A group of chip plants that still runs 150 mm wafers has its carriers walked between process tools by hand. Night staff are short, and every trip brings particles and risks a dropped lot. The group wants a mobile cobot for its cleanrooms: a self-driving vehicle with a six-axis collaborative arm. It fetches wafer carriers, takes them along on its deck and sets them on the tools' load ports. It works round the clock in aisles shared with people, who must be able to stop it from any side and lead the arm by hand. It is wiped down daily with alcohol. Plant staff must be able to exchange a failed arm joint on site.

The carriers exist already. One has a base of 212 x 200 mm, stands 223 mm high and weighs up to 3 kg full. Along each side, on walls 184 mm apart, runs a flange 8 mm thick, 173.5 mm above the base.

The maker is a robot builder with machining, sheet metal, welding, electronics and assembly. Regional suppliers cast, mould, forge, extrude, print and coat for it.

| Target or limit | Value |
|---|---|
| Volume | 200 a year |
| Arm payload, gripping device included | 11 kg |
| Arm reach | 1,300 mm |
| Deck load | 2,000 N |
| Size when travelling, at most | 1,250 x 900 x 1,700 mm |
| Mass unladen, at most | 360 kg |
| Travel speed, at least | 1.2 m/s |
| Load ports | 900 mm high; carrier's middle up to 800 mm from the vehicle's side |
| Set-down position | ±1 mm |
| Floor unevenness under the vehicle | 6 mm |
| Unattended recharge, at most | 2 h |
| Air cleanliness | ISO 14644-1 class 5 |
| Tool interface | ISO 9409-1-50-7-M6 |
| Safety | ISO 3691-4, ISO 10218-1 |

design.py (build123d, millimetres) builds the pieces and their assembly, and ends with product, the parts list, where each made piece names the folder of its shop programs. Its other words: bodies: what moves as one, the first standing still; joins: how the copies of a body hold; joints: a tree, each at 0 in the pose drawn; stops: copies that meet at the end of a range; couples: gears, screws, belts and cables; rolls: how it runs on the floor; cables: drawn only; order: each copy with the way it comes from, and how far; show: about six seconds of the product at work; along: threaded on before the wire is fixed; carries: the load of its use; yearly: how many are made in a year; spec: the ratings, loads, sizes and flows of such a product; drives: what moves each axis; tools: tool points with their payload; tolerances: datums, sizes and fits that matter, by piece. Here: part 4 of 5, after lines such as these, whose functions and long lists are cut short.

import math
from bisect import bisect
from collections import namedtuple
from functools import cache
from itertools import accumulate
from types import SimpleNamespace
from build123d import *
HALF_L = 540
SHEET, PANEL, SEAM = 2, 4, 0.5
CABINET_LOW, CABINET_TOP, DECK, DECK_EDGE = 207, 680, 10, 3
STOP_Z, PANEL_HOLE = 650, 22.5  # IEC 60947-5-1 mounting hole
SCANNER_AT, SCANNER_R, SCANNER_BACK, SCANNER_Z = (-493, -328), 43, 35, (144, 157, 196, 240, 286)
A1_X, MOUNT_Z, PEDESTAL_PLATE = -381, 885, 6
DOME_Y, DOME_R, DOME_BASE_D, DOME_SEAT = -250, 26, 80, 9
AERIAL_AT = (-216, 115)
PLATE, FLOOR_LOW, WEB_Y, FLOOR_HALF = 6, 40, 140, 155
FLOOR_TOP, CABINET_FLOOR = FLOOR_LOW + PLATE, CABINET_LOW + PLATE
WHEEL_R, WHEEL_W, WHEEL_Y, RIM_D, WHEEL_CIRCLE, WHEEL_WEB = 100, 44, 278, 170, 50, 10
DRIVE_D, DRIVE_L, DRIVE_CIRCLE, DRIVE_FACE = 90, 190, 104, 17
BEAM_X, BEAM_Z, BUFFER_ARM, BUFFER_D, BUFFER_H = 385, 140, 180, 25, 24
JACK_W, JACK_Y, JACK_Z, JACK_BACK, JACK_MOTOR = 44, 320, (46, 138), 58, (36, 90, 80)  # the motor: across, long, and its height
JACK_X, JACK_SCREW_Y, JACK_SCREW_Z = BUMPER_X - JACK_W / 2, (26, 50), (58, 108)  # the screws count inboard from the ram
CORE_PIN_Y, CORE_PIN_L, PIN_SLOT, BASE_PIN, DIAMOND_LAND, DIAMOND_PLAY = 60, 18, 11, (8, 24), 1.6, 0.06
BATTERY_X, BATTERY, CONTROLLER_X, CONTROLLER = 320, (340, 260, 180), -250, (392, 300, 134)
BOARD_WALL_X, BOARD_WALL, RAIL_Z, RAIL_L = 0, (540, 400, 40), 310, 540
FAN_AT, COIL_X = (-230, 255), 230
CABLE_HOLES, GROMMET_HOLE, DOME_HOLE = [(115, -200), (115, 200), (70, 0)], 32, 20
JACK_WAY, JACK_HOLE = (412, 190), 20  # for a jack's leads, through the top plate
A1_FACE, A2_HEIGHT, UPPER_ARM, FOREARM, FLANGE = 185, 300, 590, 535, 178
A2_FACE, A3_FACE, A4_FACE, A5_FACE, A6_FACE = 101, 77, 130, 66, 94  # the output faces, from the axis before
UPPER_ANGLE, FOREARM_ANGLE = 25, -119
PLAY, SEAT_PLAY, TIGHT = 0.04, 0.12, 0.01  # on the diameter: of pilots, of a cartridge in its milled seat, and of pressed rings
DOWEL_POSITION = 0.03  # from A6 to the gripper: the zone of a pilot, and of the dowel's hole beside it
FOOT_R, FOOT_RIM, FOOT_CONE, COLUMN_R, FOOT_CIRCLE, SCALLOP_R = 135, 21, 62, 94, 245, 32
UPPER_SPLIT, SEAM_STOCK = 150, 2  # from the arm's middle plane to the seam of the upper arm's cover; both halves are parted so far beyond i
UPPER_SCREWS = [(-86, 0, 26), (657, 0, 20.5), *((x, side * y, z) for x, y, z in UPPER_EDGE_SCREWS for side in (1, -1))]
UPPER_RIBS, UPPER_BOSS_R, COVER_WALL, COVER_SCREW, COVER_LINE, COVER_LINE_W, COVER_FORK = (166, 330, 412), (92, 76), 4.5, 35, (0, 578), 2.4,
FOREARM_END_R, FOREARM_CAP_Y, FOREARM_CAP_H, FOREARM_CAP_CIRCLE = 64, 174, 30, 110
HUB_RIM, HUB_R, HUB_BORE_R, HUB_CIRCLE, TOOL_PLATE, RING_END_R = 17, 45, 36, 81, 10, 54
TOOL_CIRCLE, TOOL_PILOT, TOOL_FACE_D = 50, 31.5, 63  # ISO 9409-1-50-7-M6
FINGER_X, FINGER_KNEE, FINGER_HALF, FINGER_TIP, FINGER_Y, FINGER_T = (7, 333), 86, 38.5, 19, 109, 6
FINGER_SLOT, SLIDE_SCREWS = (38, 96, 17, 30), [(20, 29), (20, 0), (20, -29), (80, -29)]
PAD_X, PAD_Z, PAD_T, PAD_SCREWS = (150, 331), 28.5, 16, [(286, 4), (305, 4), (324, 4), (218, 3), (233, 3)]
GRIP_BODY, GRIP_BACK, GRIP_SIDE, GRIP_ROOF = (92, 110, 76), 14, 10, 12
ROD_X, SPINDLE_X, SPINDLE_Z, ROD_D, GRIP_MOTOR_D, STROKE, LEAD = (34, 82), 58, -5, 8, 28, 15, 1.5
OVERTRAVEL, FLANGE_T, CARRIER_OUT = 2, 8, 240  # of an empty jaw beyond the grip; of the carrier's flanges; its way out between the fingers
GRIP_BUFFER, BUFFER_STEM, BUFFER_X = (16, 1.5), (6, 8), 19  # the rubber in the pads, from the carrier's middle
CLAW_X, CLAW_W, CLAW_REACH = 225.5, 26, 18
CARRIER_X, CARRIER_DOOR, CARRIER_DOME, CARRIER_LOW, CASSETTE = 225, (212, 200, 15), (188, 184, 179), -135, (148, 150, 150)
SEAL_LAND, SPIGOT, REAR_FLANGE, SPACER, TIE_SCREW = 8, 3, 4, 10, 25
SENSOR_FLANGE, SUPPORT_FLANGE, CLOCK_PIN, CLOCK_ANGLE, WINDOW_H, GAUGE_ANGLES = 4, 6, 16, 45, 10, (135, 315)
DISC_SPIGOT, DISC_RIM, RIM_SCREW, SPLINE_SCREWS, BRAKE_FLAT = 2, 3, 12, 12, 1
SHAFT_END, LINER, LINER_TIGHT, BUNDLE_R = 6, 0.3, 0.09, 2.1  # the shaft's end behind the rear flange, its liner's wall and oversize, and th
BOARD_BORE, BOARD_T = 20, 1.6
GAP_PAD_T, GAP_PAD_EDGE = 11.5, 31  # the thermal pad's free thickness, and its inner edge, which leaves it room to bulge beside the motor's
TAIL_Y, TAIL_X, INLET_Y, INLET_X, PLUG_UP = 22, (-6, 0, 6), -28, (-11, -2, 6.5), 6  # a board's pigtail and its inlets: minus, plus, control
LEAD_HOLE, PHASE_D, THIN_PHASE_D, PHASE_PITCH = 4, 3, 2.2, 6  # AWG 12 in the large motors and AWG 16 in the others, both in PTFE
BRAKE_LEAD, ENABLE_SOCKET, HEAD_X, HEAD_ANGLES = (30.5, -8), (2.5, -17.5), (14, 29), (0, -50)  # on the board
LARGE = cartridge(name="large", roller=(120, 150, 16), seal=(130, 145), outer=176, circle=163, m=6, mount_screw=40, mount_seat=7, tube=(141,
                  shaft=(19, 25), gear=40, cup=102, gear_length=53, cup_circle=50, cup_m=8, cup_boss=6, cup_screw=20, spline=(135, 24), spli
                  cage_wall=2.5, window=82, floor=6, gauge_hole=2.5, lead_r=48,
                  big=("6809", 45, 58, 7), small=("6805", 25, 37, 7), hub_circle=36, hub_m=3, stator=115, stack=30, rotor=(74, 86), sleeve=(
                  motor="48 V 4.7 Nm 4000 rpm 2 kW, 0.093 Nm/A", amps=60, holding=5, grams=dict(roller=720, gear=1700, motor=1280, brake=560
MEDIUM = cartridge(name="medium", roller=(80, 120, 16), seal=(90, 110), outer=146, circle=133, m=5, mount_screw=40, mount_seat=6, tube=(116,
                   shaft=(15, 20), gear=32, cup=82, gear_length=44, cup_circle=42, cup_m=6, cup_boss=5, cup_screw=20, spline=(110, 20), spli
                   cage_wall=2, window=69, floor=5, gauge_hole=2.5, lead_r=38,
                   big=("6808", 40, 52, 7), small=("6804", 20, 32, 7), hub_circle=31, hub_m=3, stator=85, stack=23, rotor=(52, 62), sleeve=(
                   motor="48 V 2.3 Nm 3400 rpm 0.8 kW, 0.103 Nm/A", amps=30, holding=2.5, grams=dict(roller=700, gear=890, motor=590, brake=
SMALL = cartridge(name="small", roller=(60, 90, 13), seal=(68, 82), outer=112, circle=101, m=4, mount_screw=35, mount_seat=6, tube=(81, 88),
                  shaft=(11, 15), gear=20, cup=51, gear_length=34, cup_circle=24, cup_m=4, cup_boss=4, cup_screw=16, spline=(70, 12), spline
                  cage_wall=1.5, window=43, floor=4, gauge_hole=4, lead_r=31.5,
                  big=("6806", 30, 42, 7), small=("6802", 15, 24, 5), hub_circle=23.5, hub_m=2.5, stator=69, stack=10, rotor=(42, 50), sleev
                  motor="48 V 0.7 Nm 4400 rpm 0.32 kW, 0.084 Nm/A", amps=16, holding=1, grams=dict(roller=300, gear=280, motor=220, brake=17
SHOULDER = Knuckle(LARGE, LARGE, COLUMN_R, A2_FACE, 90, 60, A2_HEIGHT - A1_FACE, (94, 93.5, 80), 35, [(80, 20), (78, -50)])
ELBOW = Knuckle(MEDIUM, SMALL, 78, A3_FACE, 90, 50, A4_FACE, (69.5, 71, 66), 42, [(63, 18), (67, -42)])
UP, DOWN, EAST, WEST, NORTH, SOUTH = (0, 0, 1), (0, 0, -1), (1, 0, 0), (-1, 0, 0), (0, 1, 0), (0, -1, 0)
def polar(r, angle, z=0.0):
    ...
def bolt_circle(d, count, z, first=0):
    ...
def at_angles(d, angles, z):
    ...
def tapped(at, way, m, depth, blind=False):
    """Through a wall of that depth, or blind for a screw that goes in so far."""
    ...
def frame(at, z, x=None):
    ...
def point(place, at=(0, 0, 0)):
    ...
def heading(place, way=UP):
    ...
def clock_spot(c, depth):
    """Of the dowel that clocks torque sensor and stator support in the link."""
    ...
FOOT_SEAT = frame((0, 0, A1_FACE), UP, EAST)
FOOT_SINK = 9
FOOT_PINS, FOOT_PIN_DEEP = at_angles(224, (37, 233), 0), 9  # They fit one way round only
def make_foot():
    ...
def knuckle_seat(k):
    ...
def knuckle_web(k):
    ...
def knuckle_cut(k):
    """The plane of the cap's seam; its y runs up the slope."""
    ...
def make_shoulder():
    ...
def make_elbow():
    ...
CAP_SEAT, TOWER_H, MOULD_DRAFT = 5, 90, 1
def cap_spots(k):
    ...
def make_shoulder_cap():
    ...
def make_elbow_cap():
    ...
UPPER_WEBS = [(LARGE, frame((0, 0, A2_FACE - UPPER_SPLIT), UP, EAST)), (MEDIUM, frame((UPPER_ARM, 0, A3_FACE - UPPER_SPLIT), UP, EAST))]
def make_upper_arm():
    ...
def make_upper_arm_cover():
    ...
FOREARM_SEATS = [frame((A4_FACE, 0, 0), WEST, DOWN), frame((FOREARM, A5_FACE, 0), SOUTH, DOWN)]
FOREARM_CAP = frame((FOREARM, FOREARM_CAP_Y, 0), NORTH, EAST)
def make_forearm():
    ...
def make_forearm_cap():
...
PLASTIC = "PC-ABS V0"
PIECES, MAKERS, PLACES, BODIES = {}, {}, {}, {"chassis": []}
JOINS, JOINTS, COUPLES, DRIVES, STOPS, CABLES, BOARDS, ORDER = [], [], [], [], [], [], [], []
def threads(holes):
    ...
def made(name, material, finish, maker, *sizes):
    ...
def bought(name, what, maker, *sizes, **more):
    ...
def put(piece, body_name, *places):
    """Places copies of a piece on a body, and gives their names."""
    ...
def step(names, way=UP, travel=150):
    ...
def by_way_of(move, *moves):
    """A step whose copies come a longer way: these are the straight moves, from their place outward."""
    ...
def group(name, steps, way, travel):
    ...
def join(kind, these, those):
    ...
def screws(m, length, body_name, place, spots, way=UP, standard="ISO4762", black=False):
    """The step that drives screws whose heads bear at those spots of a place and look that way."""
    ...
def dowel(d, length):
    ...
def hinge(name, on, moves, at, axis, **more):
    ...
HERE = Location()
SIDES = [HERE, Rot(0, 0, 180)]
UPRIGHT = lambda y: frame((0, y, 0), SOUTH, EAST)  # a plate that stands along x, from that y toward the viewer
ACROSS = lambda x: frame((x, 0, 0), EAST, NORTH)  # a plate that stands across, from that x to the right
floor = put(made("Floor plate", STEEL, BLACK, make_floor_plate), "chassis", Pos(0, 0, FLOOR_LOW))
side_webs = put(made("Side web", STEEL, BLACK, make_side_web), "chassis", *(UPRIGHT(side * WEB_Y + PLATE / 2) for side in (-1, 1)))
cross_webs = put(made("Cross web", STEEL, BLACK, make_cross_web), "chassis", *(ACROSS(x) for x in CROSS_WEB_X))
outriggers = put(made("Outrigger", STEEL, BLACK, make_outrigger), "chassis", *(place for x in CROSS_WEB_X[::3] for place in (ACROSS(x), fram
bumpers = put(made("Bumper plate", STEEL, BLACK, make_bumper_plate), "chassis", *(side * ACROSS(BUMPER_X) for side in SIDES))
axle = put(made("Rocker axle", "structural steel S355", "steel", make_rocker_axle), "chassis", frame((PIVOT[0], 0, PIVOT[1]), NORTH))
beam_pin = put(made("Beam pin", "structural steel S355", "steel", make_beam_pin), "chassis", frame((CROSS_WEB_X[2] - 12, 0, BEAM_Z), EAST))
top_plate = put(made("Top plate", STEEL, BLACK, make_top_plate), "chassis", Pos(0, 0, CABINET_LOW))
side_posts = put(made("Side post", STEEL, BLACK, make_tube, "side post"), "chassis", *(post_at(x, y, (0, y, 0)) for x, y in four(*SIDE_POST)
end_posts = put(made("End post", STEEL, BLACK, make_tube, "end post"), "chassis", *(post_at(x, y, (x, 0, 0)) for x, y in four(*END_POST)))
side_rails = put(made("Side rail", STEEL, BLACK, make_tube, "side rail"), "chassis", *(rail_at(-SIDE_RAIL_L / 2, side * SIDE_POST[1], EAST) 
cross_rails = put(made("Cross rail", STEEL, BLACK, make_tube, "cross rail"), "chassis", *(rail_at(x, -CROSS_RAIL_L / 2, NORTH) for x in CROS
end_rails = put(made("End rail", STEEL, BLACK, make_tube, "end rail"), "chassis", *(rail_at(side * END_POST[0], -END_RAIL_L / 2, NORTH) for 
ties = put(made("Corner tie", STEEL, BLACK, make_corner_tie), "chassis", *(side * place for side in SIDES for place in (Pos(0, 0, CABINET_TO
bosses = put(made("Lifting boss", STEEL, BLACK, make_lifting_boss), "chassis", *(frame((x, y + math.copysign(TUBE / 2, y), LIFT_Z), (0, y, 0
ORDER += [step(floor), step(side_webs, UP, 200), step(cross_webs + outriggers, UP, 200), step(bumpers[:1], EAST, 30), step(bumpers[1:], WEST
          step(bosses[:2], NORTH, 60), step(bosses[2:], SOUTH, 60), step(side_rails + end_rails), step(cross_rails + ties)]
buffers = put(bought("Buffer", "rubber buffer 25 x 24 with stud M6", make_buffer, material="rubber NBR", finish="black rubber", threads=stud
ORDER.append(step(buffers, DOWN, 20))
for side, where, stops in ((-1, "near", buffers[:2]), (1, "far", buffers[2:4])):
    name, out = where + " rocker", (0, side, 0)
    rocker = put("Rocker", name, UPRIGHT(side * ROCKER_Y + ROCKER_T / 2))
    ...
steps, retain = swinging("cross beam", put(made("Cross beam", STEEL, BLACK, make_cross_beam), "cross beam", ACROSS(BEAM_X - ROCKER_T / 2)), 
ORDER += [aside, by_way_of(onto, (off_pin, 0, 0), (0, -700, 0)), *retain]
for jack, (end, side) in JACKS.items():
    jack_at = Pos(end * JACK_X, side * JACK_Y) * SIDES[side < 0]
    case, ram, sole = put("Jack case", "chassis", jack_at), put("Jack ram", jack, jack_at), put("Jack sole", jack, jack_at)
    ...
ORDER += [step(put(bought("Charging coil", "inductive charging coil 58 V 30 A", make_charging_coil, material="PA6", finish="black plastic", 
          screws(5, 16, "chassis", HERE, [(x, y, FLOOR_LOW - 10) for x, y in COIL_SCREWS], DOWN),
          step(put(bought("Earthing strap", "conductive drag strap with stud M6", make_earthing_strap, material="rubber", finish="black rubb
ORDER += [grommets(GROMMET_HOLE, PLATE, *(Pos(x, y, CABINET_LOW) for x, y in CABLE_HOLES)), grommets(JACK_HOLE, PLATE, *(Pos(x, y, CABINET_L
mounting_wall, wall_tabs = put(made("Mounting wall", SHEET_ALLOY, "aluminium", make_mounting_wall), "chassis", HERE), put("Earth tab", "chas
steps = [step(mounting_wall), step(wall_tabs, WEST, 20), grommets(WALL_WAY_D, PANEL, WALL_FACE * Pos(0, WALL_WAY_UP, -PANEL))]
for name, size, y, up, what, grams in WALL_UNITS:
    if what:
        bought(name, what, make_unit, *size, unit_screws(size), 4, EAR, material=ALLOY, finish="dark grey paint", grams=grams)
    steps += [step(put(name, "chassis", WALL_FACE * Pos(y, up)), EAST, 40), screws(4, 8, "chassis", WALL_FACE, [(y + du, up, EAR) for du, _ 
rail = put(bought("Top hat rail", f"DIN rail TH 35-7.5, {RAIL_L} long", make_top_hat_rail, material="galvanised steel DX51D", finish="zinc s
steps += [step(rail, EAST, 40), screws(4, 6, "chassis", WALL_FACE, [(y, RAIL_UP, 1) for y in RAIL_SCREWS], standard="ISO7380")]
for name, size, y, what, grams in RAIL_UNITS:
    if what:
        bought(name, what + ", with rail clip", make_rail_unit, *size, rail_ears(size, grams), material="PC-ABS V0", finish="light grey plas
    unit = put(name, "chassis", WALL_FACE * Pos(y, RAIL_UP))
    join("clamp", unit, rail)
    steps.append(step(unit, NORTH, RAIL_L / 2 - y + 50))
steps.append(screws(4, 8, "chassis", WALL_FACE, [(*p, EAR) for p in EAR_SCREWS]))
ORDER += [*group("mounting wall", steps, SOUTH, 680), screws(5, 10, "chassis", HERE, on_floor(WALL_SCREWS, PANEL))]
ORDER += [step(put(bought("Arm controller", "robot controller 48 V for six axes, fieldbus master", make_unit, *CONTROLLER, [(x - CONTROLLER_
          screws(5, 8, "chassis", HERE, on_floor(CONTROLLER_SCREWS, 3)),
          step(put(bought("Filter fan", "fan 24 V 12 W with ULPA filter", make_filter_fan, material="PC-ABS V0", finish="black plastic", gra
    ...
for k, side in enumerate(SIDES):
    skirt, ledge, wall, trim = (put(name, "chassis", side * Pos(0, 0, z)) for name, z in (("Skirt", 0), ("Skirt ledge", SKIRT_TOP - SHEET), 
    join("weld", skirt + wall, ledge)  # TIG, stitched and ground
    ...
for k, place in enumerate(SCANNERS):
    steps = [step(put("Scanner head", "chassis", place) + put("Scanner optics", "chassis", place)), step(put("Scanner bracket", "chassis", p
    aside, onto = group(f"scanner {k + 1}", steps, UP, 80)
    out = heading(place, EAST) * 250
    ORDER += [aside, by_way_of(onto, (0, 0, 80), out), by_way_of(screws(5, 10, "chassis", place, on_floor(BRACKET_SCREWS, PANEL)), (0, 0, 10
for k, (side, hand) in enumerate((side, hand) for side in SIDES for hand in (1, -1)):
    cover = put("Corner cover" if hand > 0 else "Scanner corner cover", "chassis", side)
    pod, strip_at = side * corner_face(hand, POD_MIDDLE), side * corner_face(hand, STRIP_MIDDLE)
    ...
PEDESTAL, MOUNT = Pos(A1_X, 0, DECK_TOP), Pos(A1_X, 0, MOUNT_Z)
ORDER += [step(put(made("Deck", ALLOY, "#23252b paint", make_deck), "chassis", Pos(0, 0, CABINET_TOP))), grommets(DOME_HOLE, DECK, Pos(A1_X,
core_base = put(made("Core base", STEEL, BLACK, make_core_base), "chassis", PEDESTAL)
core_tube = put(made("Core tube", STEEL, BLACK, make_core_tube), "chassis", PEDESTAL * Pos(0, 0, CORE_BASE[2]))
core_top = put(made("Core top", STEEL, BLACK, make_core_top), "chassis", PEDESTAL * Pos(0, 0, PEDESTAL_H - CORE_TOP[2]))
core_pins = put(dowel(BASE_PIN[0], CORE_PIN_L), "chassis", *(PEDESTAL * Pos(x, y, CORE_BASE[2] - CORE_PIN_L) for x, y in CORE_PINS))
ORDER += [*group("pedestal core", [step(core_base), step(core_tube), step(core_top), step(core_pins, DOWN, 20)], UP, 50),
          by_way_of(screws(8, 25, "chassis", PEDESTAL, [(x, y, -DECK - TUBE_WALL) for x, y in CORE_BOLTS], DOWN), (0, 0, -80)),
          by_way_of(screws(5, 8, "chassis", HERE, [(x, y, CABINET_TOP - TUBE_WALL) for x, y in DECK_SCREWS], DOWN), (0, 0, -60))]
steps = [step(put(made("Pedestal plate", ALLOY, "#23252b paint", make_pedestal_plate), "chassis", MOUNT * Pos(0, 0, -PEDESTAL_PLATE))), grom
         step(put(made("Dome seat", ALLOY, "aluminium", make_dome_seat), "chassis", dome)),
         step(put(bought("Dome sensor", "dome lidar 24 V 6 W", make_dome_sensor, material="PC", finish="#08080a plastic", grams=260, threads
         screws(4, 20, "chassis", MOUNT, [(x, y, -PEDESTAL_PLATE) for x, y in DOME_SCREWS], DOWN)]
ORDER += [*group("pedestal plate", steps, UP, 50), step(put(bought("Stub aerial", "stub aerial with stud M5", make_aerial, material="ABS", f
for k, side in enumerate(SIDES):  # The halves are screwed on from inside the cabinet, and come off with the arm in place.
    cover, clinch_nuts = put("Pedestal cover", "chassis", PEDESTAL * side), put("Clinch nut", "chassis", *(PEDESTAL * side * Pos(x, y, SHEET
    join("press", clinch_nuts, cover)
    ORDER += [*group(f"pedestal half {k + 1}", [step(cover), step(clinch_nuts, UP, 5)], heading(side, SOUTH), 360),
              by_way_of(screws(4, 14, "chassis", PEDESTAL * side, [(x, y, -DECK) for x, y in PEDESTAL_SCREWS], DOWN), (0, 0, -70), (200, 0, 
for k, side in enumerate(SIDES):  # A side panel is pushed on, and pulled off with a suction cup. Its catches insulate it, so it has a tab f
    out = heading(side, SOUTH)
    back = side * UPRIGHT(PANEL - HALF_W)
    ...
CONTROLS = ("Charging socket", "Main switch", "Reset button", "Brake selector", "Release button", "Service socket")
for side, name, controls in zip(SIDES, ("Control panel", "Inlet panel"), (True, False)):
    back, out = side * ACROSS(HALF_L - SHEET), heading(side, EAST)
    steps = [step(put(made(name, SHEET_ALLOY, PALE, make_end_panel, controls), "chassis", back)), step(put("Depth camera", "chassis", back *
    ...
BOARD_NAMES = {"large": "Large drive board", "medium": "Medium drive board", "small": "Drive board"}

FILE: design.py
def joint(axis, c, place, turned_to, housing, output, ratio, limits, rated, peak, speed, turned_round=False):
    """Builds a cartridge aside, pushes it into the link that holds it and screws it down. Its output side stands at turned_to."""
    where = lambda body_name: turned_to if body_name == output else place
    size, rotor, front, back, g = c.name.title(), axis + " rotor", heading(place), heading(place, DOWN), c.grams
    own = lambda name, material, finish, maker, body_name: put(made(f"{size} {name}", material, finish, maker, c), body_name, where(body_name))
    buy = lambda name, what, maker, body_name, *more, **words: put(bought(f"{size} {name}", what, maker, c, *more, **{"material": "steel C45", "finish": "steel", **words}), body_name, where(body_name))
    fix = lambda m, length, body_name, circle, count, depth, way, first=0, **more: screws(m, length, body_name, where(body_name), bolt_circle(circle, count, -depth, first), way, black=True, **more)

    def ball_bearing(bearing, depth, inner_body, outer_body):
        number, *sizes = bearing
        what = f"sealed ball bearing {number}-2RS, {' x '.join(map(str, sizes))}"  # Its contact seals keep the gear's grease from motor, brake and encoders.
        return [put(bought(f"Bearing {number} {name} ring", what, make_race, *sizes, name == "outer", material="bearing steel 100Cr6", finish="steel"), body_name, place * Pos(0, 0, -depth - sizes[2])) for name, body_name in (("inner", inner_body), ("outer", outer_body))]

    gear, fast = f"strain wave reducer size {c.gear}, {ratio}:1", " fast" * (ratio < 100)
    motor, brake = f"frameless servo motor {c.stator} x {c.stack}, {c.motor}, with thermistor", f"spring-applied brake 24 V {c.holding} Nm"
    roller = "crossed roller bearing {} x {} x {}".format(*c.roller)
    support, carrier = own("stator support", ALLOY, "aluminium", make_stator_support, housing), own("rotor carrier", HARD_ALLOY, "aluminium", make_rotor_carrier, rotor)
    stator = buy("stator", motor, make_stator, housing, finish="copper", grams=0.8 * g["motor"])
    magnets = buy("rotor", motor, make_rotor, rotor, grams=0.2 * g["motor"])
    wave = buy("wave generator" + fast, gear, make_wave_generator, rotor, grams=0.4 * g["gear"], threads=threads(wave_generator_holes(c)))
    spline = buy("circular spline" + fast, gear, make_circular_spline, housing, grams=0.45 * g["gear"], threads=threads(circular_spline_holes(c)))
    cup = buy("flexspline" + fast, gear, make_flexspline, output, grams=0.15 * g["gear"])
    big_in, big_out = ball_bearing(c.big, c.bearing_start, rotor, housing)
    clip = buy("retaining ring", f"spiral retaining ring for a bore of {c.big[2]}", make_retaining_ring, housing, material="spring steel", flexible=True)
    small = [ball_bearing(c.small, c.gear_end - c.wave + k * c.small[3], output, rotor) for k in (1, 0)]
    yoke = buy("brake yoke", brake, make_brake_yoke, housing, finish="zinc steel", grams=0.9 * g["brake"], threads=threads(brake_holes(c)))
    brake_hub, disc = buy("brake hub", brake, make_brake_hub, rotor), buy("brake disc", brake, make_brake_disc, rotor)
    sensor = own("torque sensor", HARD_ALLOY, "aluminium", make_torque_sensor, housing)
    gauges = put(bought(f"{size} strain gauge", "foil shear gauge, full bridge 1 kOhm", make_strain_gauge, c, material="PET", finish="#c98a2c plastic"), housing, *(place * Rot(0, 0, angle) for angle in GAUGE_ANGLES))
    clock_pin = put(dowel(c.pin, CLOCK_PIN), housing, place * Pos(clock_spot(c, c.housing_end + CLOCK_PIN)))
    shell, flange = own("bearing housing", ALLOY, "aluminium", make_bearing_housing, housing), own("output flange", HARD_ALLOY, "aluminium", make_output_flange, output)
    shaft = own("hollow shaft", "stainless steel 304", "stainless steel", make_hollow_shaft, output)
    liner = buy("shaft liner", f"PTFE tube {c.shaft[0]} x {LINER} with a flared end", make_shaft_liner, output, material="PTFE", finish="white plastic")
    roller_in, roller_out = (put(bought(f"{size} roller {name} ring", roller, make_roller_race, c, name == "outer", material="bearing steel 100Cr6", finish="steel", grams=g["roller"] / 2), body_name, place * Pos(0, 0, -c.roller_end)) for name, body_name in (("inner", output), ("outer", housing)))
    seal = buy("lip seal", "FKM lip seal {} x {} x 6.5".format(*c.seal), make_lip_seal, housing, material="rubber FKM", finish="#5a3a2a rubber")
    pin = put(dowel(c.pin, 12), output, turned_to * Pos(c.out_circle / 2, 0, -7))
    shear_pin = bought(f"Shear pin {c.cup_m}x{c.cup_screw}", f"hardened pin {c.cup_m} h8 x {c.cup_screw}", make_pin, c.cup_m - 0.02, c.cup_screw, material="bearing steel 100Cr6", finish="steel")
    cup_pins = put(shear_pin, output, *(turned_to * Pos(p) for p in shear_pins(c, c.cup_start + c.cup_boss)))
    motor_ring = buy("motor encoder ring", "magnetic encoder ring 56, motor track", make_motor_ring, rotor, material="stainless steel 430", finish="dark grey plastic", grams=20)
    output_ring = buy("output encoder ring", "magnetic encoder ring 42, absolute output track", make_output_ring, output, material="stainless steel 430", finish="dark grey plastic", grams=15)
    board_at = place * frame((0, 0, -c.board), DOWN, WEST)
    board_piece = made("Tool drive board", "FR4", "green", make_drive_board, c, TOOL_WIRE_HOLE) if output == "hand" else made(BOARD_NAMES[c.name], "FR4", "green", make_drive_board, c)
    board, heads = put(board_piece, housing, board_at), put("Read head", housing, *(board_at * Rot(0, 0, angle) for angle in HEAD_ANGLES))
    gap_pad = put(bought(f"{size} gap pad", f"ultra-soft thermal gap pad 6 W/mK, {GAP_PAD_T} thick, self-adhesive", make_gap_pad, c, material="silicone", finish="#8fa3b8 rubber"), housing, board_at)
    relief = put("Strain relief", housing, board_at * Pos(0, 0, BOARD_T))
    rear, bushes = own("rear flange", ALLOY, "aluminium", make_rear_flange, housing), put("Lead bush", housing, *(place * Pos(p) for p in lead_spots(c) + gauge_spots(c, -c.rear)))
    for kind, these, those in [("glue", relief, board), ("glue", gap_pad, rear), ("glue", shaft + cup_pins, flange), ("press", bushes, rear), ("glue", stator + big_out, support), ("glue", magnets + brake_hub + motor_ring, carrier), ("glue", gauges, sensor),
                               ("glue", output_ring + small[0][0] + small[1][0], shaft), ("solder", heads, board), ("press", small[0][1] + small[1][1] + big_in, wave), ("press", pin, flange), ("press", clock_pin, support), ("press", seal, shell), ("press", liner, shaft)]:
        join(kind, these, those)
    # The gear is meshed in the open. Then it is joined to the motor, while the rotor is turned by hand; the shaft takes a removable retaining compound into its bearings.
    gear_steps = [step(shell), step(roller_in + roller_out, back, 30), step(seal, front, 15), *group(axis + " flange", [step(flange), step(shaft, back, 40), step(pin, front, 15), step(cup_pins, back, 20)], front, 200),
                  step(own("clamp disc", HARD_ALLOY, "aluminium", make_clamp_disc, output), back, 170), screws(c.rim_m, RIM_SCREW, output, turned_to, rim_spots(c, c.cup_start), DOWN, "ISO10642", True),
                  step(cup, back, 170), fix(c.cup_m, c.cup_screw, output, c.cup_circle, 6, c.cup_start + c.cup_boss, DOWN),
                  *group(axis + " sensor", [step(sensor), *(step([gauge], heading(place, polar(1, angle)), 30) for gauge, angle in zip(gauges, GAUGE_ANGLES)), step(spline, back, 20),
                                            fix(c.spline_m, c.spline_screw, housing, c.spline_circle, SPLINE_SCREWS, c.sensor_floor, UP)], back, 170)]
    steps = [step(support), step(clock_pin, front, 20), step(big_in + big_out, back, 80), step(clip, back, 80), step(stator, back, 70),
             *group(axis + " wave generator", [step(wave), *(step(a + b, front, 25) for a, b in small)], front, 70),
             *group(axis + " rotor", [step(carrier), step(magnets, back, 70)], back, 90), fix(c.hub_m, 10, rotor, c.hub_circle, 4, c.hub_end + 6, DOWN),
             step(yoke + disc + brake_hub, back, 40), step(rear, back, 20), step(bushes, back, 10), fix(3, 10, housing, c.brake_circle, 3, c.rear, DOWN, 30, standard="ISO10642"),
             step(put("Board spacer", housing, *(place * frame(p, DOWN) for p in board_screws(c, -c.rear))), back, 15), *group(axis + " output", gear_steps, front, 170),
             fix(c.m, TIE_SCREW, housing, c.circle, 2, c.tie_seat, UP), step(motor_ring, back, 20), step(output_ring, back, 20), step(liner, back, c.board + 10), step(gap_pad, back, 20),
             *group(axis + " board", [step(board), step(heads, front, 10), step(relief, back, 10)], back, 20), screws(3, 6, housing, board_at, board_screws(c, BOARD_T))]
    parent, child, way = (output, housing, back) if turned_round else (housing, output, front)
    sense = -1 if way.Y < -0.9 else 1  # the axes across the arm all point to the far side
    hinge(axis, parent, child, point(place), way * sense, range=limits)
    hinge(rotor, housing, rotor, point(place), way * sense)
    COUPLES.append({"follows": rotor, "drive": axis, "ratio": ratio if turned_round else -ratio, "between": wave + cup, "unit": True})
    DRIVES.append({"joint": axis, "by": stator + magnets, "rated": rated, "peak": peak, "speed": speed, "brake": True})
    BOARDS.append((c, housing, board_at))
    return [*group(axis + " cartridge", steps, front, c.board + 30), screws(c.m, c.mount_screw, housing, place, at_angles(c.circle, c.bolt_angles, -c.mount_seat), black=True)]


def onto_output(c, place, output):
    return screws(c.out_m, c.out_screw, output, place, at_angles(c.out_circle, c.bolt_angles, c.web), black=True)


SHOULDER_AT = MOUNT * Pos(0, 0, A2_HEIGHT)
UPPER_AT = SHOULDER_AT * Rot(0, -UPPER_ANGLE, 0) * frame((0, -UPPER_SPLIT, 0), SOUTH, EAST)
FOREARM_AT = Pos(point(SHOULDER_AT * Rot(0, -UPPER_ANGLE, 0), (UPPER_ARM, 0, 0))) * Rot(0, -FOREARM_ANGLE, 0)
ELBOW_AT = FOREARM_AT * Rot(0, -90, 0)
WRIST_AT = Pos(point(FOREARM_AT, (FOREARM, 0, 0)))
HAND_AT = WRIST_AT * Pos(FLANGE, 0, 0)
SEATS = [MOUNT * FOOT_SEAT, SHOULDER_AT * knuckle_seat(SHOULDER), ELBOW_AT * knuckle_seat(ELBOW), FOREARM_AT * FOREARM_SEATS[0], FOREARM_AT * FOREARM_SEATS[1], WRIST_AT * WRIST_SEAT_AT]
WEBS = [SHOULDER_AT * knuckle_web(SHOULDER), UPPER_AT * UPPER_WEBS[0][1], UPPER_AT * UPPER_WEBS[1][1], ELBOW_AT * knuckle_web(ELBOW), WRIST_AT * WRIST_WEB, WRIST_AT * ACROSS(A6_FACE)]
A2_POSE, A3_POSE, A5_POSE = -UPPER_ANGLE, UPPER_ANGLE - FOREARM_ANGLE, FOREARM_ANGLE
link = lambda name, maker, body_name, place, material=CASTING: put(made(name, material, WHITE, maker), body_name, place)

# The foot's second pin is a diamond pin, which gives 0.15 along the line to the first. It is turned to that line and set with retaining compound.
round_at, diamond_at = map(Vector, FOOT_PINS)
bought("Diamond pin", "hardened diamond locating pin {} x {}".format(*BASE_PIN), make_diamond_pin, *BASE_PIN, BASE_PIN[1] - FOOT_PIN_DEEP - PEDESTAL_PLATE, material="bearing steel 100Cr6", finish="steel")
foot_pins = put(dowel(*BASE_PIN), "chassis", MOUNT * Pos(round_at + (0, 0, FOOT_PIN_DEEP - BASE_PIN[1]))) + put("Diamond pin", "chassis", MOUNT * frame(diamond_at - (0, 0, PEDESTAL_PLATE), UP, round_at - diamond_at))
join("press", foot_pins[:1], core_top)
join("glue", foot_pins[1:], core_top)

ORDER += [step(foot_pins, UP, 20), step(link("Foot", make_foot, "chassis", MOUNT)), screws(10, 35, "chassis", MOUNT, bolt_circle(FOOT_CIRCLE, 4, FOOT_RIM - FOOT_SINK, 45)),
          *joint("A1", LARGE, SEATS[0], WEBS[0], "chassis", "shoulder", 120, [-185, 185], 380, 500, 200),
          step(link("Shoulder", make_shoulder, "shoulder", SHOULDER_AT), UP, 30), onto_output(LARGE, WEBS[0], "shoulder"),
          *joint("A2", LARGE, SEATS[1], WEBS[1], "shoulder", "upper arm", 120, [-230 - A2_POSE, 50 - A2_POSE], 380, 500, 200),
          step(link("Upper arm", make_upper_arm, "upper arm", UPPER_AT), SOUTH, 30), onto_output(LARGE, WEBS[1], "upper arm")]
a3 = joint("A3", MEDIUM, SEATS[2], WEBS[2], "elbow", "upper arm", 100, [-150 - A3_POSE, 150 - A3_POSE], 170, 230, 200, True)
steps = [step(link("Forearm", make_forearm, "forearm", FOREARM_AT)), *joint("A4", SMALL, SEATS[3], WEBS[3], "forearm", "elbow", 100, [-180, 180], 50, 100, 230, True),
         step(link("Elbow", make_elbow, "elbow", ELBOW_AT), heading(WEBS[3]), 30), {**onto_output(SMALL, WEBS[3], "elbow"), "travel": ELBOW.reach + ELBOW.r}, *a3]
ORDER += [*group("forearm", steps, NORTH, 30), onto_output(MEDIUM, WEBS[2], "upper arm"),
          *joint("A5", SMALL, SEATS[4], WEBS[4], "forearm", "wrist", 100, [-120 - A5_POSE, 120 - A5_POSE], 50, 100, 260),
          step(link("Wrist", make_wrist, "wrist", WRIST_AT), SOUTH, 30), onto_output(SMALL, WEBS[4], "wrist"),
          *joint("A6", SMALL, SEATS[5], WEBS[5], "wrist", "hand", 50, [-220, 220], 26, 50, 430),
          step(link("Flange hub", make_flange_hub, "hand", WEBS[5], ALLOY), EAST, 30), onto_output(SMALL, WEBS[5], "hand")]
guide_ring = put(made("Guide ring", PLASTIC, "#0a0a0c paint", make_guide_ring), "hand", WEBS[5])
enabling = put(bought("Enabling switch", "three-position enabling switch 16 mm, two contacts", make_enabling_switch, material="PA6", finish="black plastic", grams=9), "hand", WEBS[5] * ENABLE_AT)
TOOL_AT, TOOL_CONNECTOR = WEBS[5] * Pos(0, 0, HUB_END), "keyed tool connector, 51 V 5 A and fieldbus"
tool_flange = put(made("Tool flange", HARD_ALLOY, "aluminium", make_tool_flange), "hand", TOOL_AT)
tool_pin, hub_pin = put(dowel(6, 12), "hand", TOOL_AT * Pos(TOOL_CIRCLE / 2, 0, TOOL_PLATE - 6)), put(dowel(*HUB_PIN), "hand", TOOL_AT * Pos(polar(HUB_CIRCLE / 2, 45, -HUB_PIN[1] / 2)))
tool_socket = put(bought("Tool socket", "socket of a " + TOOL_CONNECTOR, make_tool_socket, material="PA6", finish="black plastic", grams=8), "hand", TOOL_AT * Pos(0, 0, TOOL_PLATE - TOOL_PILOT_DEEP))
for kind, these, those in [("press", tool_pin, tool_flange), ("press", hub_pin, ["Flange hub-1"]), ("glue", tool_socket, tool_flange), ("glue", enabling, guide_ring)]:
    join(kind, these, those)
ORDER += [step(hub_pin, EAST, 15), *group("guide ring", [step(guide_ring), step(enabling, heading(WEBS[5] * ENABLE_AT), 20)], EAST, 80),
          *group("tool flange", [step(tool_flange), step(tool_socket, EAST, 25), step(tool_pin, EAST, 15)], EAST, 20), screws(4, 12, "hand", TOOL_AT, bolt_circle(HUB_CIRCLE, 4, TOOL_PLATE - 5.5))]
for name, maker, k, body_name, place in (("Shoulder cap", make_shoulder_cap, SHOULDER, "shoulder", SHOULDER_AT), ("Elbow cap", make_elbow_cap, ELBOW, "elbow", ELBOW_AT)):
    cut = place * knuckle_cut(k)
    ORDER += [step(link(name, maker, body_name, cut, PLASTIC), heading(cut), 90), screws(4, 12, body_name, cut, [(x, y, CAP_SEAT) for x, y, _ in cap_spots(k)], black=True)]
coupling = put(bought("Harness coupling", "socket block for two pigtails, 60 A and control, keyed, on an adhesive foot", make_coupling, material="PA6", finish="black plastic", grams=15), "upper arm", UPPER_AT * Pos(COUPLING_AT))
join("glue", coupling, ["Upper arm-1"])
ORDER += [step(link("Forearm cap", make_forearm_cap, "forearm", FOREARM_AT * FOREARM_CAP, PLASTIC), NORTH, 40), screws(4, 12, "forearm", FOREARM_AT * FOREARM_CAP, bolt_circle(FOREARM_CAP_CIRCLE, 3, CAP_SEAT), black=True),
          step(link("Wrist cover", make_wrist_cover, "wrist", WRIST_AT * UPRIGHT(0), PLASTIC), SOUTH, 80), screws(3, 8, "wrist", WRIST_AT, [(x, y - 3, z) for x, y, z in WRIST_SPOTS], SOUTH, black=True),
          step(coupling, SOUTH, 40), step(link("Upper arm cover", make_upper_arm_cover, "upper arm", UPPER_AT), SOUTH, 40), screws(4, COVER_SCREW, "upper arm", UPPER_AT, UPPER_SCREWS, black=True)]

# ---------------------------------------------------------------- gripper
GREY, LEAD_SCREW, JAW_MOTOR = "#8d9097 paint", "lead screw Tr8x1.5, right and left hand, with nuts", "hollow-shaft servo motor 48 V 0.15 Nm 20 W with encoder and driver"
along_y = lambda x, y=0: HAND_AT * frame((x, y, SPINDLE_Z), NORTH, EAST)
grip_body = put(made("Gripper body", ALLOY, GREY, make_gripper_body), "hand", HAND_AT)
rods = put(bought("Guide rod", "hardened guide rod 8 x 208, both ends tapped M5", make_guide_rod, material="hardened shaft steel", finish="steel", threads=threads([tapped((0, 0, side * ROD_HALF), (0, 0, -side), 5, 12) for side in (1, -1)])), "hand", *(along_y(x) for x in ROD_X))
jaw_stator = put(bought("Jaw stator", JAW_MOTOR, make_gripper_stator, material="steel C45", finish="black paint", grams=230), "hand", along_y(SPINDLE_X))
jaw_rotor = put(bought("Jaw rotor", JAW_MOTOR, make_ring, 8.04, 16, -30, 30, material="steel C45", finish="steel", grams=60), "spindle", along_y(SPINDLE_X))
spindle = put(bought("Lead screw", LEAD_SCREW, make_ring, 0, 8, -95, 95, material="stainless steel 303", finish="stainless steel"), "spindle", along_y(SPINDLE_X))
tool_plug = put(bought("Tool plug", "plug of a " + TOOL_CONNECTOR, make_tool_plug, material="PA6", finish="black plastic", grams=6), "hand", HAND_AT * ACROSS(0))
join("glue", rods + jaw_stator + tool_plug, grip_body)
join("glue", spindle, jaw_rotor)
hinge("spindle", "hand", "spindle", point(along_y(SPINDLE_X)), NORTH)
lid_at = HAND_AT * ACROSS(GRIP_L)
steps = [step(put(made("Gripper lid", SHEET_ALLOY, GREY, make_gripper_lid), "hand", lid_at)),
         step(put(bought("Gripper camera", "smart camera 48 V 3 W with ring light and a field of 60 degrees, which sends the pose of the mark that it finds", make_gripper_camera, material=ALLOY, finish="black paint", grams=60, threads=threads([tapped((y, z, 0), UP, 3, 8) for y, z in CAMERA_HOLES])), "hand", lid_at * Pos(0, 0, SHEET)), EAST, 20),
         screws(3, 8, "hand", lid_at, [(y, z, 0) for y, z in CAMERA_HOLES], DOWN, "ISO7380")]
ORDER += [*group("gripper", [step(grip_body), step(tool_plug, EAST, 110), step(rods, SOUTH, 220), step(jaw_stator + jaw_rotor, SOUTH, 130), step(spindle, SOUTH, 200)], EAST, 20), by_way_of(screws(6, 25, "hand", HAND_AT, GRIP_BOLTS, EAST), (110, 0, 0)),
          *group("gripper lid", steps, EAST, 20), screws(3, 8, "hand", lid_at, [(y, z, SHEET) for y, z in GRIP_LID_SCREWS])]
made("Slide guard", "acetal (POM)", "black plastic", make_slide_guard)
made("Finger", ALLOY, GREY, make_finger)
made("Finger pad", "acetal (POM)", "black plastic", make_finger_pad)  # dissipative POM
made("Finger claw", "stainless steel 304", "stainless steel", make_finger_claw)
bought("Grip buffer", "push-in rubber buffer {} x {}, for a hole of {}".format(*GRIP_BUFFER, BUFFER_STEM[0]), make_grip_buffer, material="rubber FKM", finish="black rubber")
bought("Guide bush", "flanged polymer plain bearing 8 x 10 x 30", make_guide_bush, material="acetal (POM)", finish="#d9d2a8 plastic")
for side, where, thread in ((-1, "near", "right"), (1, "far", "left")):
    jaw, out = where + " jaw", (0, side, 0)
    face = HAND_AT * UPRIGHT(side * FINGER_Y)
    inward = face if side > 0 else face * frame((0, 2 * SPINDLE_Z, 0), DOWN, EAST)
    slide = put(made(f"{where.title()} slide", ALLOY, GREY, make_slide, side), jaw, face)
    bushes = put("Guide bush", jaw, *(inward * Pos(x, SPINDLE_Z, BUSH_END) for x in ROD_X))
    nut = put(bought(f"Lead nut {thread} hand", LEAD_SCREW, make_ring, 8.1, 14 - PLAY, SLIDE_L - 20, SLIDE_L, material="phosphor bronze", finish="bronze"), jaw, inward * Pos(SPINDLE_X, SPINDLE_Z))
    join("press", bushes, slide)
    join("glue", nut, slide)
    guard_at = HAND_AT * frame((SPINDLE_X, side * GRIP_HALF, 0), out, (-side, 0, 0))
    ORDER += [step(put("Slide guard", "hand", guard_at), out, 60), screws(4, 16, "hand", guard_at, [(x, z, GUARD_SEAT) for x, z in GUARD_SPOTS], black=True)]
    ORDER += group(where + " slide", [step(slide), step(bushes, out, 55), step(nut, (0, -side, 0), 40)], out, 60)
    stop_screws = screws(5, 10, "hand", HAND_AT, [(x, side * ROD_HALF, SPINDLE_Z) for x in ROD_X], out, "ISO7380")
    pad_at = face if side > 0 else face * frame((0, 2 * PAD_Z, 0), DOWN, EAST)
    finger, finger_pad, buffers = put("Finger", jaw, face * Pos(0, 0, -FINGER_T * (side > 0))), put("Finger pad", jaw, pad_at), put("Grip buffer", jaw, *(pad_at * Pos(p) for p in BUFFER_SPOTS))
    claw = put("Finger claw", jaw, HAND_AT * Pos(CLAW_X, side * (FINGER_Y + FINGER_T)) * SIDES[side < 0])
    join("press", buffers, finger_pad)
    outer = lambda spots, over=0: [(x, side * (FINGER_Y + FINGER_T + over), z) for x, z in spots]
    steps = [step(finger), step(finger_pad, (0, -side, 0), 20), screws(4, 16, jaw, HAND_AT, outer((x, PAD_Z) for x, m in PAD_SCREWS if m == 4), out, "ISO7380", True), step(buffers, (0, -side, 0), 20),
             step(claw, out, 30), screws(3, 16, jaw, HAND_AT, outer(((x, PAD_Z) for x in CLAW_SCREWS), SHEET), out, "ISO7380", True)]
    ORDER += [stop_screws, *group(where + " finger", steps, out, 30), screws(4, 12, jaw, HAND_AT, outer(SLIDE_SCREWS), out, "ISO7380", True)]
    JOINTS.append({"name": jaw, "type": "slide", "on": "hand", "moves": jaw, "axis": out, "at": tuple(point(along_y(SPINDLE_X, side * GRIP_HALF))), "range": [-OVERTRAVEL, STROKE], "after": {"carrier": CARRIER_OUT}})
    STOPS += [{"joint": jaw, "at": -OVERTRAVEL, "between": slide + grip_body}, {"joint": jaw, "at": STROKE, "between": [bushes[0], stop_screws["put"][0]]}]
    COUPLES.append({"follows": "spindle", "drive": jaw, "ratio": 360 / LEAD, "between": spindle + nut, "unit": True} if side < 0 else {"follows": jaw, "drive": "spindle", "ratio": LEAD / 360, "between": nut + spindle, "unit": True})
DRIVES.append({"joint": "near jaw", "by": jaw_stator + jaw_rotor, "rated": 75, "peak": 150, "speed": 30})

# The carrier's two flanges lie between the pads and the claws, its ribs in the pads' notches, and the buffers press on its walls. The lead screw locks itself, so it stays held without power.
CARRIER, CARRIER_AT = "SMIF pod for 150 mm wafers, with cassette", HAND_AT * Pos(CARRIER_X, 0, CARRIER_LOW)
carrier_parts = [put(bought(name, CARRIER, maker, material="PC", finish=finish, grams=grams, prop=True), "carrier", CARRIER_AT * Pos(0, 0, z))[0] for name, maker, finish, grams, z in (
    ("Carrier door", make_carrier_door, "#3a3d46 plastic", 450, 0), ("Carrier dome", make_carrier_dome, "clear", 450, CARRIER_DOOR[2]), ("Cassette", make_cassette, "#2e3140 plastic", 700, CARRIER_DOOR[2]),
    ("Carrier knob", make_carrier_knob, "#c8331f plastic", 15, CARRIER_DOOR[2] + CARRIER_DOME[2]))]
JOINTS.append({"name": "carrier", "type": "slide", "on": "hand", "moves": "carrier", "axis": EAST, "at": tuple(point(CARRIER_AT)), "range": [0, CARRIER_OUT], "comes_out": True, "after": {"near jaw": STROKE}})
ORDER.append({**step(carrier_parts, EAST, CARRIER_OUT), "aside": {copy: (0, side * STROKE, 0) for side, jaw in ((-1, "near jaw"), (1, "far jaw")) for copy in BODIES[jaw]}})


# ================================================================ tolerances
TOLERANCES = {}


def pilot_and_dowel(piece, place, face, pilot, fit, hole):
    """A pilot and the dowel's hole beside it go in at once. The first such seat of a piece gives its datums."""
    face, pilot, hole = (tuple(point(place, p)) for p in (face, pilot, hole))
    drawing = TOLERANCES.setdefault(piece, {"datums": [face, pilot], "features": []})
    drawing["features"] += [{"at": pilot, "size": fit, "position": DOWEL_POSITION}, {"at": hole, "size": "H7", "position": DOWEL_POSITION}]


pilot_and_dowel("Small output flange", HERE, (-SMALL.out_circle / 2, 0, 0), ((SMALL.spigot - PLAY) / 2, 0, SPIGOT / 2), "h7", (SMALL.out_circle / 2, 0, -2))
pilot_and_dowel("Flange hub", HERE, (-SMALL.out_circle / 2, 0, 0), (SMALL.spigot / 2, 0, SPIGOT / 2), "H7", (SMALL.out_circle / 2, 0, 2))
pilot_and_dowel("Flange hub", Pos(0, 0, HUB_END), polar(HUB_CIRCLE / 2, 15), (HUB_BORE_R, 0, -1), "H7", polar(HUB_CIRCLE / 2, 45, -2))
pilot_and_dowel("Tool flange", Pos(0, 0, TOOL_PLATE), polar(TOOL_CIRCLE / 2, 22.5), (TOOL_PILOT / 2, 0, -2), "H7", (TOOL_CIRCLE / 2, 0, -2))
pilot_and_dowel("Tool flange", HERE, polar(HUB_CIRCLE / 2, 15), (HUB_BORE_R - PLAY / 2, 0, -1), "h7", polar(HUB_CIRCLE / 2, 45, 2))
pilot_and_dowel("Gripper body", ACROSS(0), (-TOOL_CIRCLE / 2, 0, 0), ((TOOL_PILOT - PLAY) / 2, 0, -2), "h7", (TOOL_CIRCLE / 2, 0, 2))


# ================================================================ cables
RED, BLUE, GREEN, ORANGE, YELLOW, GREY_CORD, BLACK_CORD = (colour + " rubber" for colour in ("#b3261e", "#2b5fb4", "#2f8f4e", "#d8741c", "#d9c52a", "#77797e", "black"))
CONTROLLER_TOP, PLUG_Z = CABINET_FLOOR + CONTROLLER[2] + 6, BOARD_T + PLUG_UP


def on(body_name, place, *points):
    return [(body_name, point(place, p)) for p in points]


def lead(d, finish, *stops):
    """A cable from corner to corner, bent at four diameters where there is room. A bare point lies on the chassis."""
    stops = [stop if isinstance(stop[0], str) else ("chassis", Vector(stop)) for stop in stops]
    legs = [b - a for (_, a), (_, b) in zip(stops, stops[1:])]
    ways = [leg.normalized() for leg in legs]
    turns = [0, *(math.tan(math.radians(a.get_angle(b)) / 2) for a, b in zip(ways, ways[1:])), 0]
    through = [(*stops[0], ways[0])]
    for k, (body_name, p) in enumerate(stops[1:-1], 1):
        run = turns[k] * min(4 * d, *((legs[i].length - 0.2) / max(turns[i] + turns[i + 1], 0.01) for i in (k - 1, k)))
        through += [(body_name, p - ways[k - 1] * run, ways[k - 1]), (body_name, p + ways[k] * run, ways[k])] if turns[k] > 0.05 else [(body_name, p, (ways[k - 1] + ways[k]).normalized())]
    through.append((*stops[-1], ways[-1]))
    through = [stop for stop, after in zip(through, through[1:]) if (after[1] - stop[1]).length > 1 or stop is through[0]] + through[-1:]
    CABLES.append({"d": d, "finish": finish, "through": [[body_name, tuple(p), tuple(way)] for body_name, p, way in through]})

# ---------------------------------------------------------------- inside each cartridge
for c, housing, board in BOARDS:
    front = lambda depth: depth - c.board
    for (x, y), (d, finish) in zip(motor_leads(c), [(PHASE_D if c is LARGE else THIN_PHASE_D, ORANGE)] * 3 + [(2, GREY_CORD)]):
        lead(d, finish, *on(housing, board, (-x, y, front(c.stack_end + 4.5 * (c is not SMALL))), (-x, y, 0)))
    lead(2, BLUE, *on(housing, board, (*BRAKE_LEAD, front(c.brake_end)), (*BRAKE_LEAD, 0)))
    r, top = c.cage / 2 + 0.7, BOARD_T + 1.5
    way = [(r, front(c.gauge + 3)), (r, front(c.spline_start + 4)), (c.gauge_r, front(c.gear_end - 1)), (c.gauge_r, top), (c.gauge_mouth, top)]
    for angle in GAUGE_ANGLES:
        lead(1.2, GREY_CORD, *on(housing, board, *(polar(r, 180 - angle, z) for r, z in way)))

# ---------------------------------------------------------------- from board to board: minus, plus and the control lead, as a bundle of three through the hollow shafts
for finish, heavy, light, tool, tail_x, inlet_x, across, angle in zip((BLACK_CORD, RED, GREEN), (3.6, 3.6, 3.5), (3, 3, 3.5), (2, 2, 3), TAIL_X, INLET_X, (-3.7, 0, 3.7), (210, 90, 330)):
    u, v, _ = polar(BUNDLE_R, angle)

    def pigtail(n, beyond):
        """From the pads of board n over into its hollow shaft, where the bundle twists, and on through the places beyond it."""
        (_, housing, board), top = BOARDS[n], BOARD_T + 2 + TAIL_Y / 2
        x, y, z = point(board.inverse(), beyond[0][1])
        twist = (math.degrees(math.atan2(y, x)) - angle + 179) % 360 - 179
        inside = [polar(BUNDLE_R, angle + twist * k / 4, (z + SPACER) * k / 4 - SPACER) for k in range(4)]
        return on(housing, board, (tail_x, TAIL_Y, BOARD_T), (tail_x, TAIL_Y, top), (u, v, top), *inside) + beyond

    def inlet(n, *before):
        """Through places (y, z) of board n into its socket."""
        _, housing, board = BOARDS[n]
        return on(housing, board, *((inlet_x, y, z) for y, z in (*before, (INLET_Y, PLUG_Z))))

    hops = [[(CONTROLLER_X - 80 - inlet_x, 0, CONTROLLER_TOP), (CONTROLLER_X - 80 - inlet_x, 0, 470), (A1_X - inlet_x, INLET_Y, 560), *inlet(0)],
            [*pigtail(0, on("shoulder", SHOULDER_AT, (-u, v, -SHOULDER.reach), (-across, 0, -85))), *inlet(1, (-85, PLUG_Z))],
            pigtail(1, on("upper arm", UPPER_AT, (v, u, -A2_FACE / 2), (0, across, -10), (COUPLING_AT[0] - COUPLING_HALF, across, -10))),
            pigtail(2, on("upper arm", UPPER_AT, (UPPER_ARM - v, -u, A3_FACE - UPPER_SPLIT), (UPPER_ARM, -across, -10), (COUPLING_AT[0] + COUPLING_HALF, -across, -10)))[::-1],
            [*pigtail(3, on("elbow", ELBOW_AT, (-u, v, -ELBOW.reach), (-across, v, -100))), *inlet(2, (-100, -25), (-56, -25), (-56, PLUG_Z))],
            [*inlet(3, (INLET_Y, 30))[::-1], *on("forearm", FOREARM_AT, (330, 62, inlet_x), (430, 128, inlet_x)), *inlet(4, (-53, -48), (-53, PLUG_Z))],
            [*pigtail(4, on("wrist", WRIST_AT, (-v, A5_FACE + 4, -u), (-v, 49, -1.5 * u))), *inlet(5, (-49, PLUG_Z))],
            pigtail(5, on("hand", WRIST_AT, (A6_FACE, -v, -u), (FLANGE - TOOL_PILOT_DEEP - 16, -v, -u)))]
    for d, hop in zip([heavy] * 3 + [light] * 4 + [tool], hops):
        lead(d, finish, *hop)
_, wrist, wrist_board = BOARDS[5]
for off in (-0.8, 0.8):  # a twin lead for each of the enabling switch's contacts
    lead(1.4, YELLOW, *on("hand", WEBS[5] * ENABLE_AT, (off, 0, -ENABLE_DEEP), (off, 0, -20)), *on("hand", WEBS[5], (3.5, off, HUB_LEAD_HOLE.at.Z), (3.5, off, 0)),
         *on(wrist, wrist_board, (-off, -3.5, -SPACER), (-off, -3.5, 13), (ENABLE_SOCKET[0] - off, ENABLE_SOCKET[1], 13), (ENABLE_SOCKET[0] - off, ENABLE_SOCKET[1], BOARD_T + 4)))
lead(5, GREY_CORD, *on("hand", HAND_AT, (GRIP_BACK + 2, 0, 2), (SPINDLE_X - 12, 0, 2)))
lead(3, GREY_CORD, *on("hand", HAND_AT, (SPINDLE_X + 10, 0, CAMERA_LEAD_Z), (GRIP_L + SHEET, 0, CAMERA_LEAD_Z)))

# ---------------------------------------------------------------- in the cabinet
FUSE, FIRST, SECOND, BRANCHES, CONVERTER, SAFETY, CHARGER, CHOPPER, CONTROL_FUSES = RAIL_UNITS
LOW_LANE, WAY_Z, COMPUTER_Z = CABINET_FLOOR + 10, CABINET_FLOOR + WALL_WAY_UP, CABINET_FLOOR + WALL_UNITS[2][3]
BATTERY_TOP = CABINET_FLOOR + BATTERY[2] + 15
CORE_16, CORE_10, CORE_6, CORE_4 = 8, 6.5, 5, 4.5  # diameters of single cores of so many mm2


def terminal(unit, x, off, lane):
    """From a terminal of a unit on the rail, on its top or its underside, to the height of a lane."""
    _, (_, h, _), y, *_ = unit
    return [(x, y + off, RAIL_Z + math.copysign(h / 2, lane - RAIL_Z)), (x, y + off, lane)]


def socket(unit, off, up, x):
    """From a socket of a unit on the wall, out to x."""
    _, (_, _, h), y, z, *_ = unit
    return [(BOARD_WALL_X + PANEL + h + 6, y + off, CABINET_FLOOR + z + up), (x, y + off, CABINET_FLOOR + z + up)]


def between(d, finish, one, other):
    lead(d, finish, *one, *other[::-1])


def to_arm(d, finish, way, y, x):
    """On through the mounting wall to the arm controller."""
    u, _, z = way[-1]
    lead(d, finish, *way, (u, y, z), (CONTROLLER_X + x, y, z), (CONTROLLER_X + x, y, CONTROLLER_TOP))


for k, finish in enumerate((RED, BLACK_CORD)):
    x, y, lane = 50 - 10 * k, 10 * k - 25, 436 + 10 * k
    between(CORE_16, finish, [(BATTERY_X, y, BATTERY_TOP), (BATTERY_X, y, lane), (BATTERY_X, FUSE[2], lane)], terminal(FUSE, x - 4, 0, lane))
    for one, other, lane in [(FUSE, BRANCHES, LOW_LANE + 8)] if k else [(FUSE, FIRST, LOW_LANE + 8), (FIRST, SECOND, 388), (SECOND, BRANCHES, LOW_LANE + 8)]:  # The contactors cut only the plus.
        between(CORE_16, finish, terminal(one, x, -12, lane), terminal(other, x, -12, lane))
    to_arm(CORE_10, finish, terminal(BRANCHES, 50 - 8 * k, 18, WAY_Z), 2 - 8 * k, 70)
    between(CORE_4, finish, terminal(BRANCHES, 40 + 6 * k, 20, LOW_LANE), terminal(CHOPPER, 40 + 6 * k, 0, LOW_LANE))
    between(CORE_4, finish, terminal(CONVERTER, 54 + 6 * k, 20, LOW_LANE + 16), terminal(CONTROL_FUSES, 54 + 6 * k, -8, LOW_LANE + 16))
    between(CORE_6, finish, terminal(FUSE, 12 + 6 * k, -12, LOW_LANE), terminal(CHARGER, 12 + 6 * k, -25, LOW_LANE))
    (x, y), off = CABLE_HOLES[2], 6 * k - 3
    lead(CORE_6, finish, *terminal(CHARGER, x + off, 0, LOW_LANE + 8), (x + off, y, LOW_LANE + 8), (x + off, y, BEAM_Z + off), (COIL_X + off, 0, BEAM_Z + off), (COIL_X + off, 0, FLOOR_LOW))
    for side, amplifier in zip((-1, 1), WALL_UNITS):
        x, off, lane = 132 + 6 * k, 4 + side * (9 - 6 * k), LOW_LANE + 16
        between(CORE_4, finish, [*terminal(BRANCHES, 58, off, lane), (x, BRANCHES[2] + off, lane), (x, amplifier[2] - 18 * side, lane)], socket(amplifier, -18 * side, 6 * k - 3, x))
between(8, ORANGE, terminal(FUSE, 28, 10, LOW_LANE), terminal(CONVERTER, 28, -20, LOW_LANE))
to_arm(5, ORANGE, terminal(FUSE, 24, 10, WAY_Z + 9), -7, 20)
between(4, ORANGE, terminal(FUSE, 34, 12, LOW_LANE + 16), terminal(SAFETY, 34, -30, LOW_LANE + 16))  # the brakes' supply, to the safety controller
between(6, BLUE, terminal(CONTROL_FUSES, 26, 0, LOW_LANE), terminal(SAFETY, 26, 30, LOW_LANE))
lead(6, BLUE, *terminal(CONTROL_FUSES, 14, -6, 392), (14, 80, 392), (14, 80, COMPUTER_Z - 65))
lead(4, BLUE, *terminal(CONTROL_FUSES, 22, 6, 384), (22, FAN_AT[1] + 35, 384), (-80, FAN_AT[1] + 35, 384), (-80, FAN_AT[1] + 35, 260), (FAN_AT[0] + 60, FAN_AT[1] + 35, 260))
for contactor, off, lane in ((FIRST, -36, 394), (SECOND, -41, 386)):
    between(3, YELLOW, terminal(SAFETY, 66, off, lane), terminal(contactor, 66, 0, lane))
to_arm(5, YELLOW, terminal(SAFETY, 32, -22, WAY_Z + 9), 6, 40)  # torque off, and the brakes' supply
for side, where, amplifier, (x, y) in zip((-1, 1), ("near", "far"), WALL_UNITS, CABLE_HOLES):
    between(6, YELLOW, [*terminal(SAFETY, 80, 6 * side, 428), (80, amplifier[2] - 6 * side, 428)], socket(amplifier, -6 * side, 0, 80))  # 24 V, torque off, brake release and set values
    lead(13, ORANGE, *socket(amplifier, y - amplifier[2], 0, x), (x, y, CABINET_LOW - 10), *on(where + " rocker", HERE, (x, y, WHEEL_R), (DRIVE_D / 2, y, WHEEL_R)))

# Signals: each comes along a lane of its own to the safety controller's top or to the computer's sockets.
SAFETY_PINS = {side: [56, 62, 68, 74, 87] for side in (-1, 1)}
COMPUTER_PINS = {side: [(146 + 6 * k, side * (41 - k // 2 * 9), 4 - k % 2 * 8) for k in range(10)] for side in (-1, 1)}


def to_safety(d, *way):
    _, y, z = way[-1]
    side = 1 if y > 0 else -1
    x = SAFETY_PINS[side].pop(0)
    between(d, YELLOW, [*way, (x, y, z), (x, y, 408)], terminal(SAFETY, x, 28 * side, 408))


def to_computer(d, *way):
    _, y, z = way[-1]
    x, off, up = COMPUTER_PINS[1 if y > 0 else -1].pop(0)
    between(d, GREY_CORD, [*way, (x, y, z), (x, y, COMPUTER_Z + up)], socket(WALL_UNITS[2], off, up, x))


def from_control(name, depth, x):
    """From the back of what stands on the control panel, as far as x."""
    y, z = END_CONTROLS[CONTROLS.index(name)]
    return [(HALF_L - depth, y, z), (x, y, z)]


def from_corner(place, depth, y):
    """From the back of what stands on a corner's face, square to it as far as that y from the middle."""
    start, way = point(place, (0, 0, -depth)), heading(place, DOWN)
    return [tuple(start), tuple(start + way * (abs(start.Y) - y) / abs(way.Y))]


for side in SIDES:
    for hand in (1, -1):
        button, (x, y, _) = from_corner(side * corner_face(hand, STOP_Z), 42, 289 + 3 * hand)
        to_safety(4, button, (x, y, STOP_Z - 3), (x, y, 600 + 6 * hand))
        to_computer(3, *from_corner(side * corner_face(hand, POD_MIDDLE), 0, 302 + 4 * hand))
        to_computer(4, *from_corner(side * corner_face(hand, STRIP_MIDDLE), 8, 314 + 4 * hand))
for place in SCANNERS:
    (x, y, _) = tuple(point(place, (-20, 0, 0)))
    to_safety(5, (x, y, SCANNER_Z[-1]), (x, y, 330), (x * 0.92, y * 0.94, 330))
lead(4, GREY_CORD, *(way := from_control("Main switch", 50, BATTERY_X + 10)), (BATTERY_X + 10, 5, way[0][2]), (BATTERY_X + 10, 5, BATTERY_TOP))
between(8, ORANGE, [*from_control("Charging socket", 30, 370), (370, FUSE[2] - 12, 400)], terminal(FUSE, 22, -12, 400))
to_safety(4, *from_control("Reset button", 30, 420), (300, -140, 590))
to_safety(5, *from_control("Brake selector", 50, 420), (300, 140, 590))
to_safety(4, *from_control("Release button", 30, 420), (300, 156, 580))
to_computer(5, *from_control("Service socket", 30, 400), (300, 220, 560))
to_computer(4, (BATTERY_X, 28, BATTERY_TOP), (BATTERY_X, 28, 440), (270, 122, 440))
to_computer(5, (HALF_L - SHEET - 27, 0, CAMERA_Z), (460, 0, CAMERA_Z), (380, -90, 470))
to_computer(5, (SHEET + 27 - HALF_L, 0, CAMERA_Z), (-460, 0, CAMERA_Z), (-420, 110, 500), (-100, 110, 625))
to_computer(5, (CONTROLLER_X, 0, CONTROLLER_TOP), (CONTROLLER_X, 0, 500), (-100, -110, 625))
to_computer(5, (A1_X, DOME_Y, MOUNT_Z + DOME_SEAT), (A1_X, DOME_Y, 630))
to_computer(3, (*AERIAL_AT, CABINET_TOP), (*AERIAL_AT, 632))
to_computer(4, *terminal(SAFETY, 80, 42, 398))


def from_jack(end, side, off, lane):
    """From a jack's motor, under the skirt's ledge and up through the top plate to the height of a lane."""
    (d, _, z), x, y = JACK_MOTOR, end * JACK_WAY[0], side * (JACK_WAY[1] + off)
    return [(end * JACK_X, y, z + d / 2), (end * JACK_X, y, z + 48), (x, y, z + 48), (x, y, lane)]


# Each jack has a supply from the drive fuses and a signal lead to the safety controller. Those of the rear jacks pass the mounting wall under the arm's.
for k, side in enumerate((-1, 1)):
    between(5, ORANGE, [*from_jack(1, side, 2.6, 378), (300, side * 166, 378), (17, side * 166, 378)], terminal(BRANCHES, 17, 14 * k - 20, 378))
    between(4, YELLOW, [*from_jack(1, side, -2.6, 386), (300, side * 156, 386), (104, side * 156, 386), (104, SAFETY[2] + 14 * side, 386)], terminal(SAFETY, 46, 14 * side, 386))
    y, z = 6 * k - 9, WAY_Z - 11
    between(5, ORANGE, [*from_jack(-1, side, 2.6, z - 14), (-70, y, z - 14), (-30, y, z), (26 + 7 * k, y, z)], terminal(BRANCHES, 26 + 7 * k, 10 * k - 16, z))
    between(4, YELLOW, [*from_jack(-1, side, -2.6, z), (-90, y + 12, z), (40 - 15 * k, y + 12, z)], terminal(SAFETY, 40 - 15 * k, 0, z))
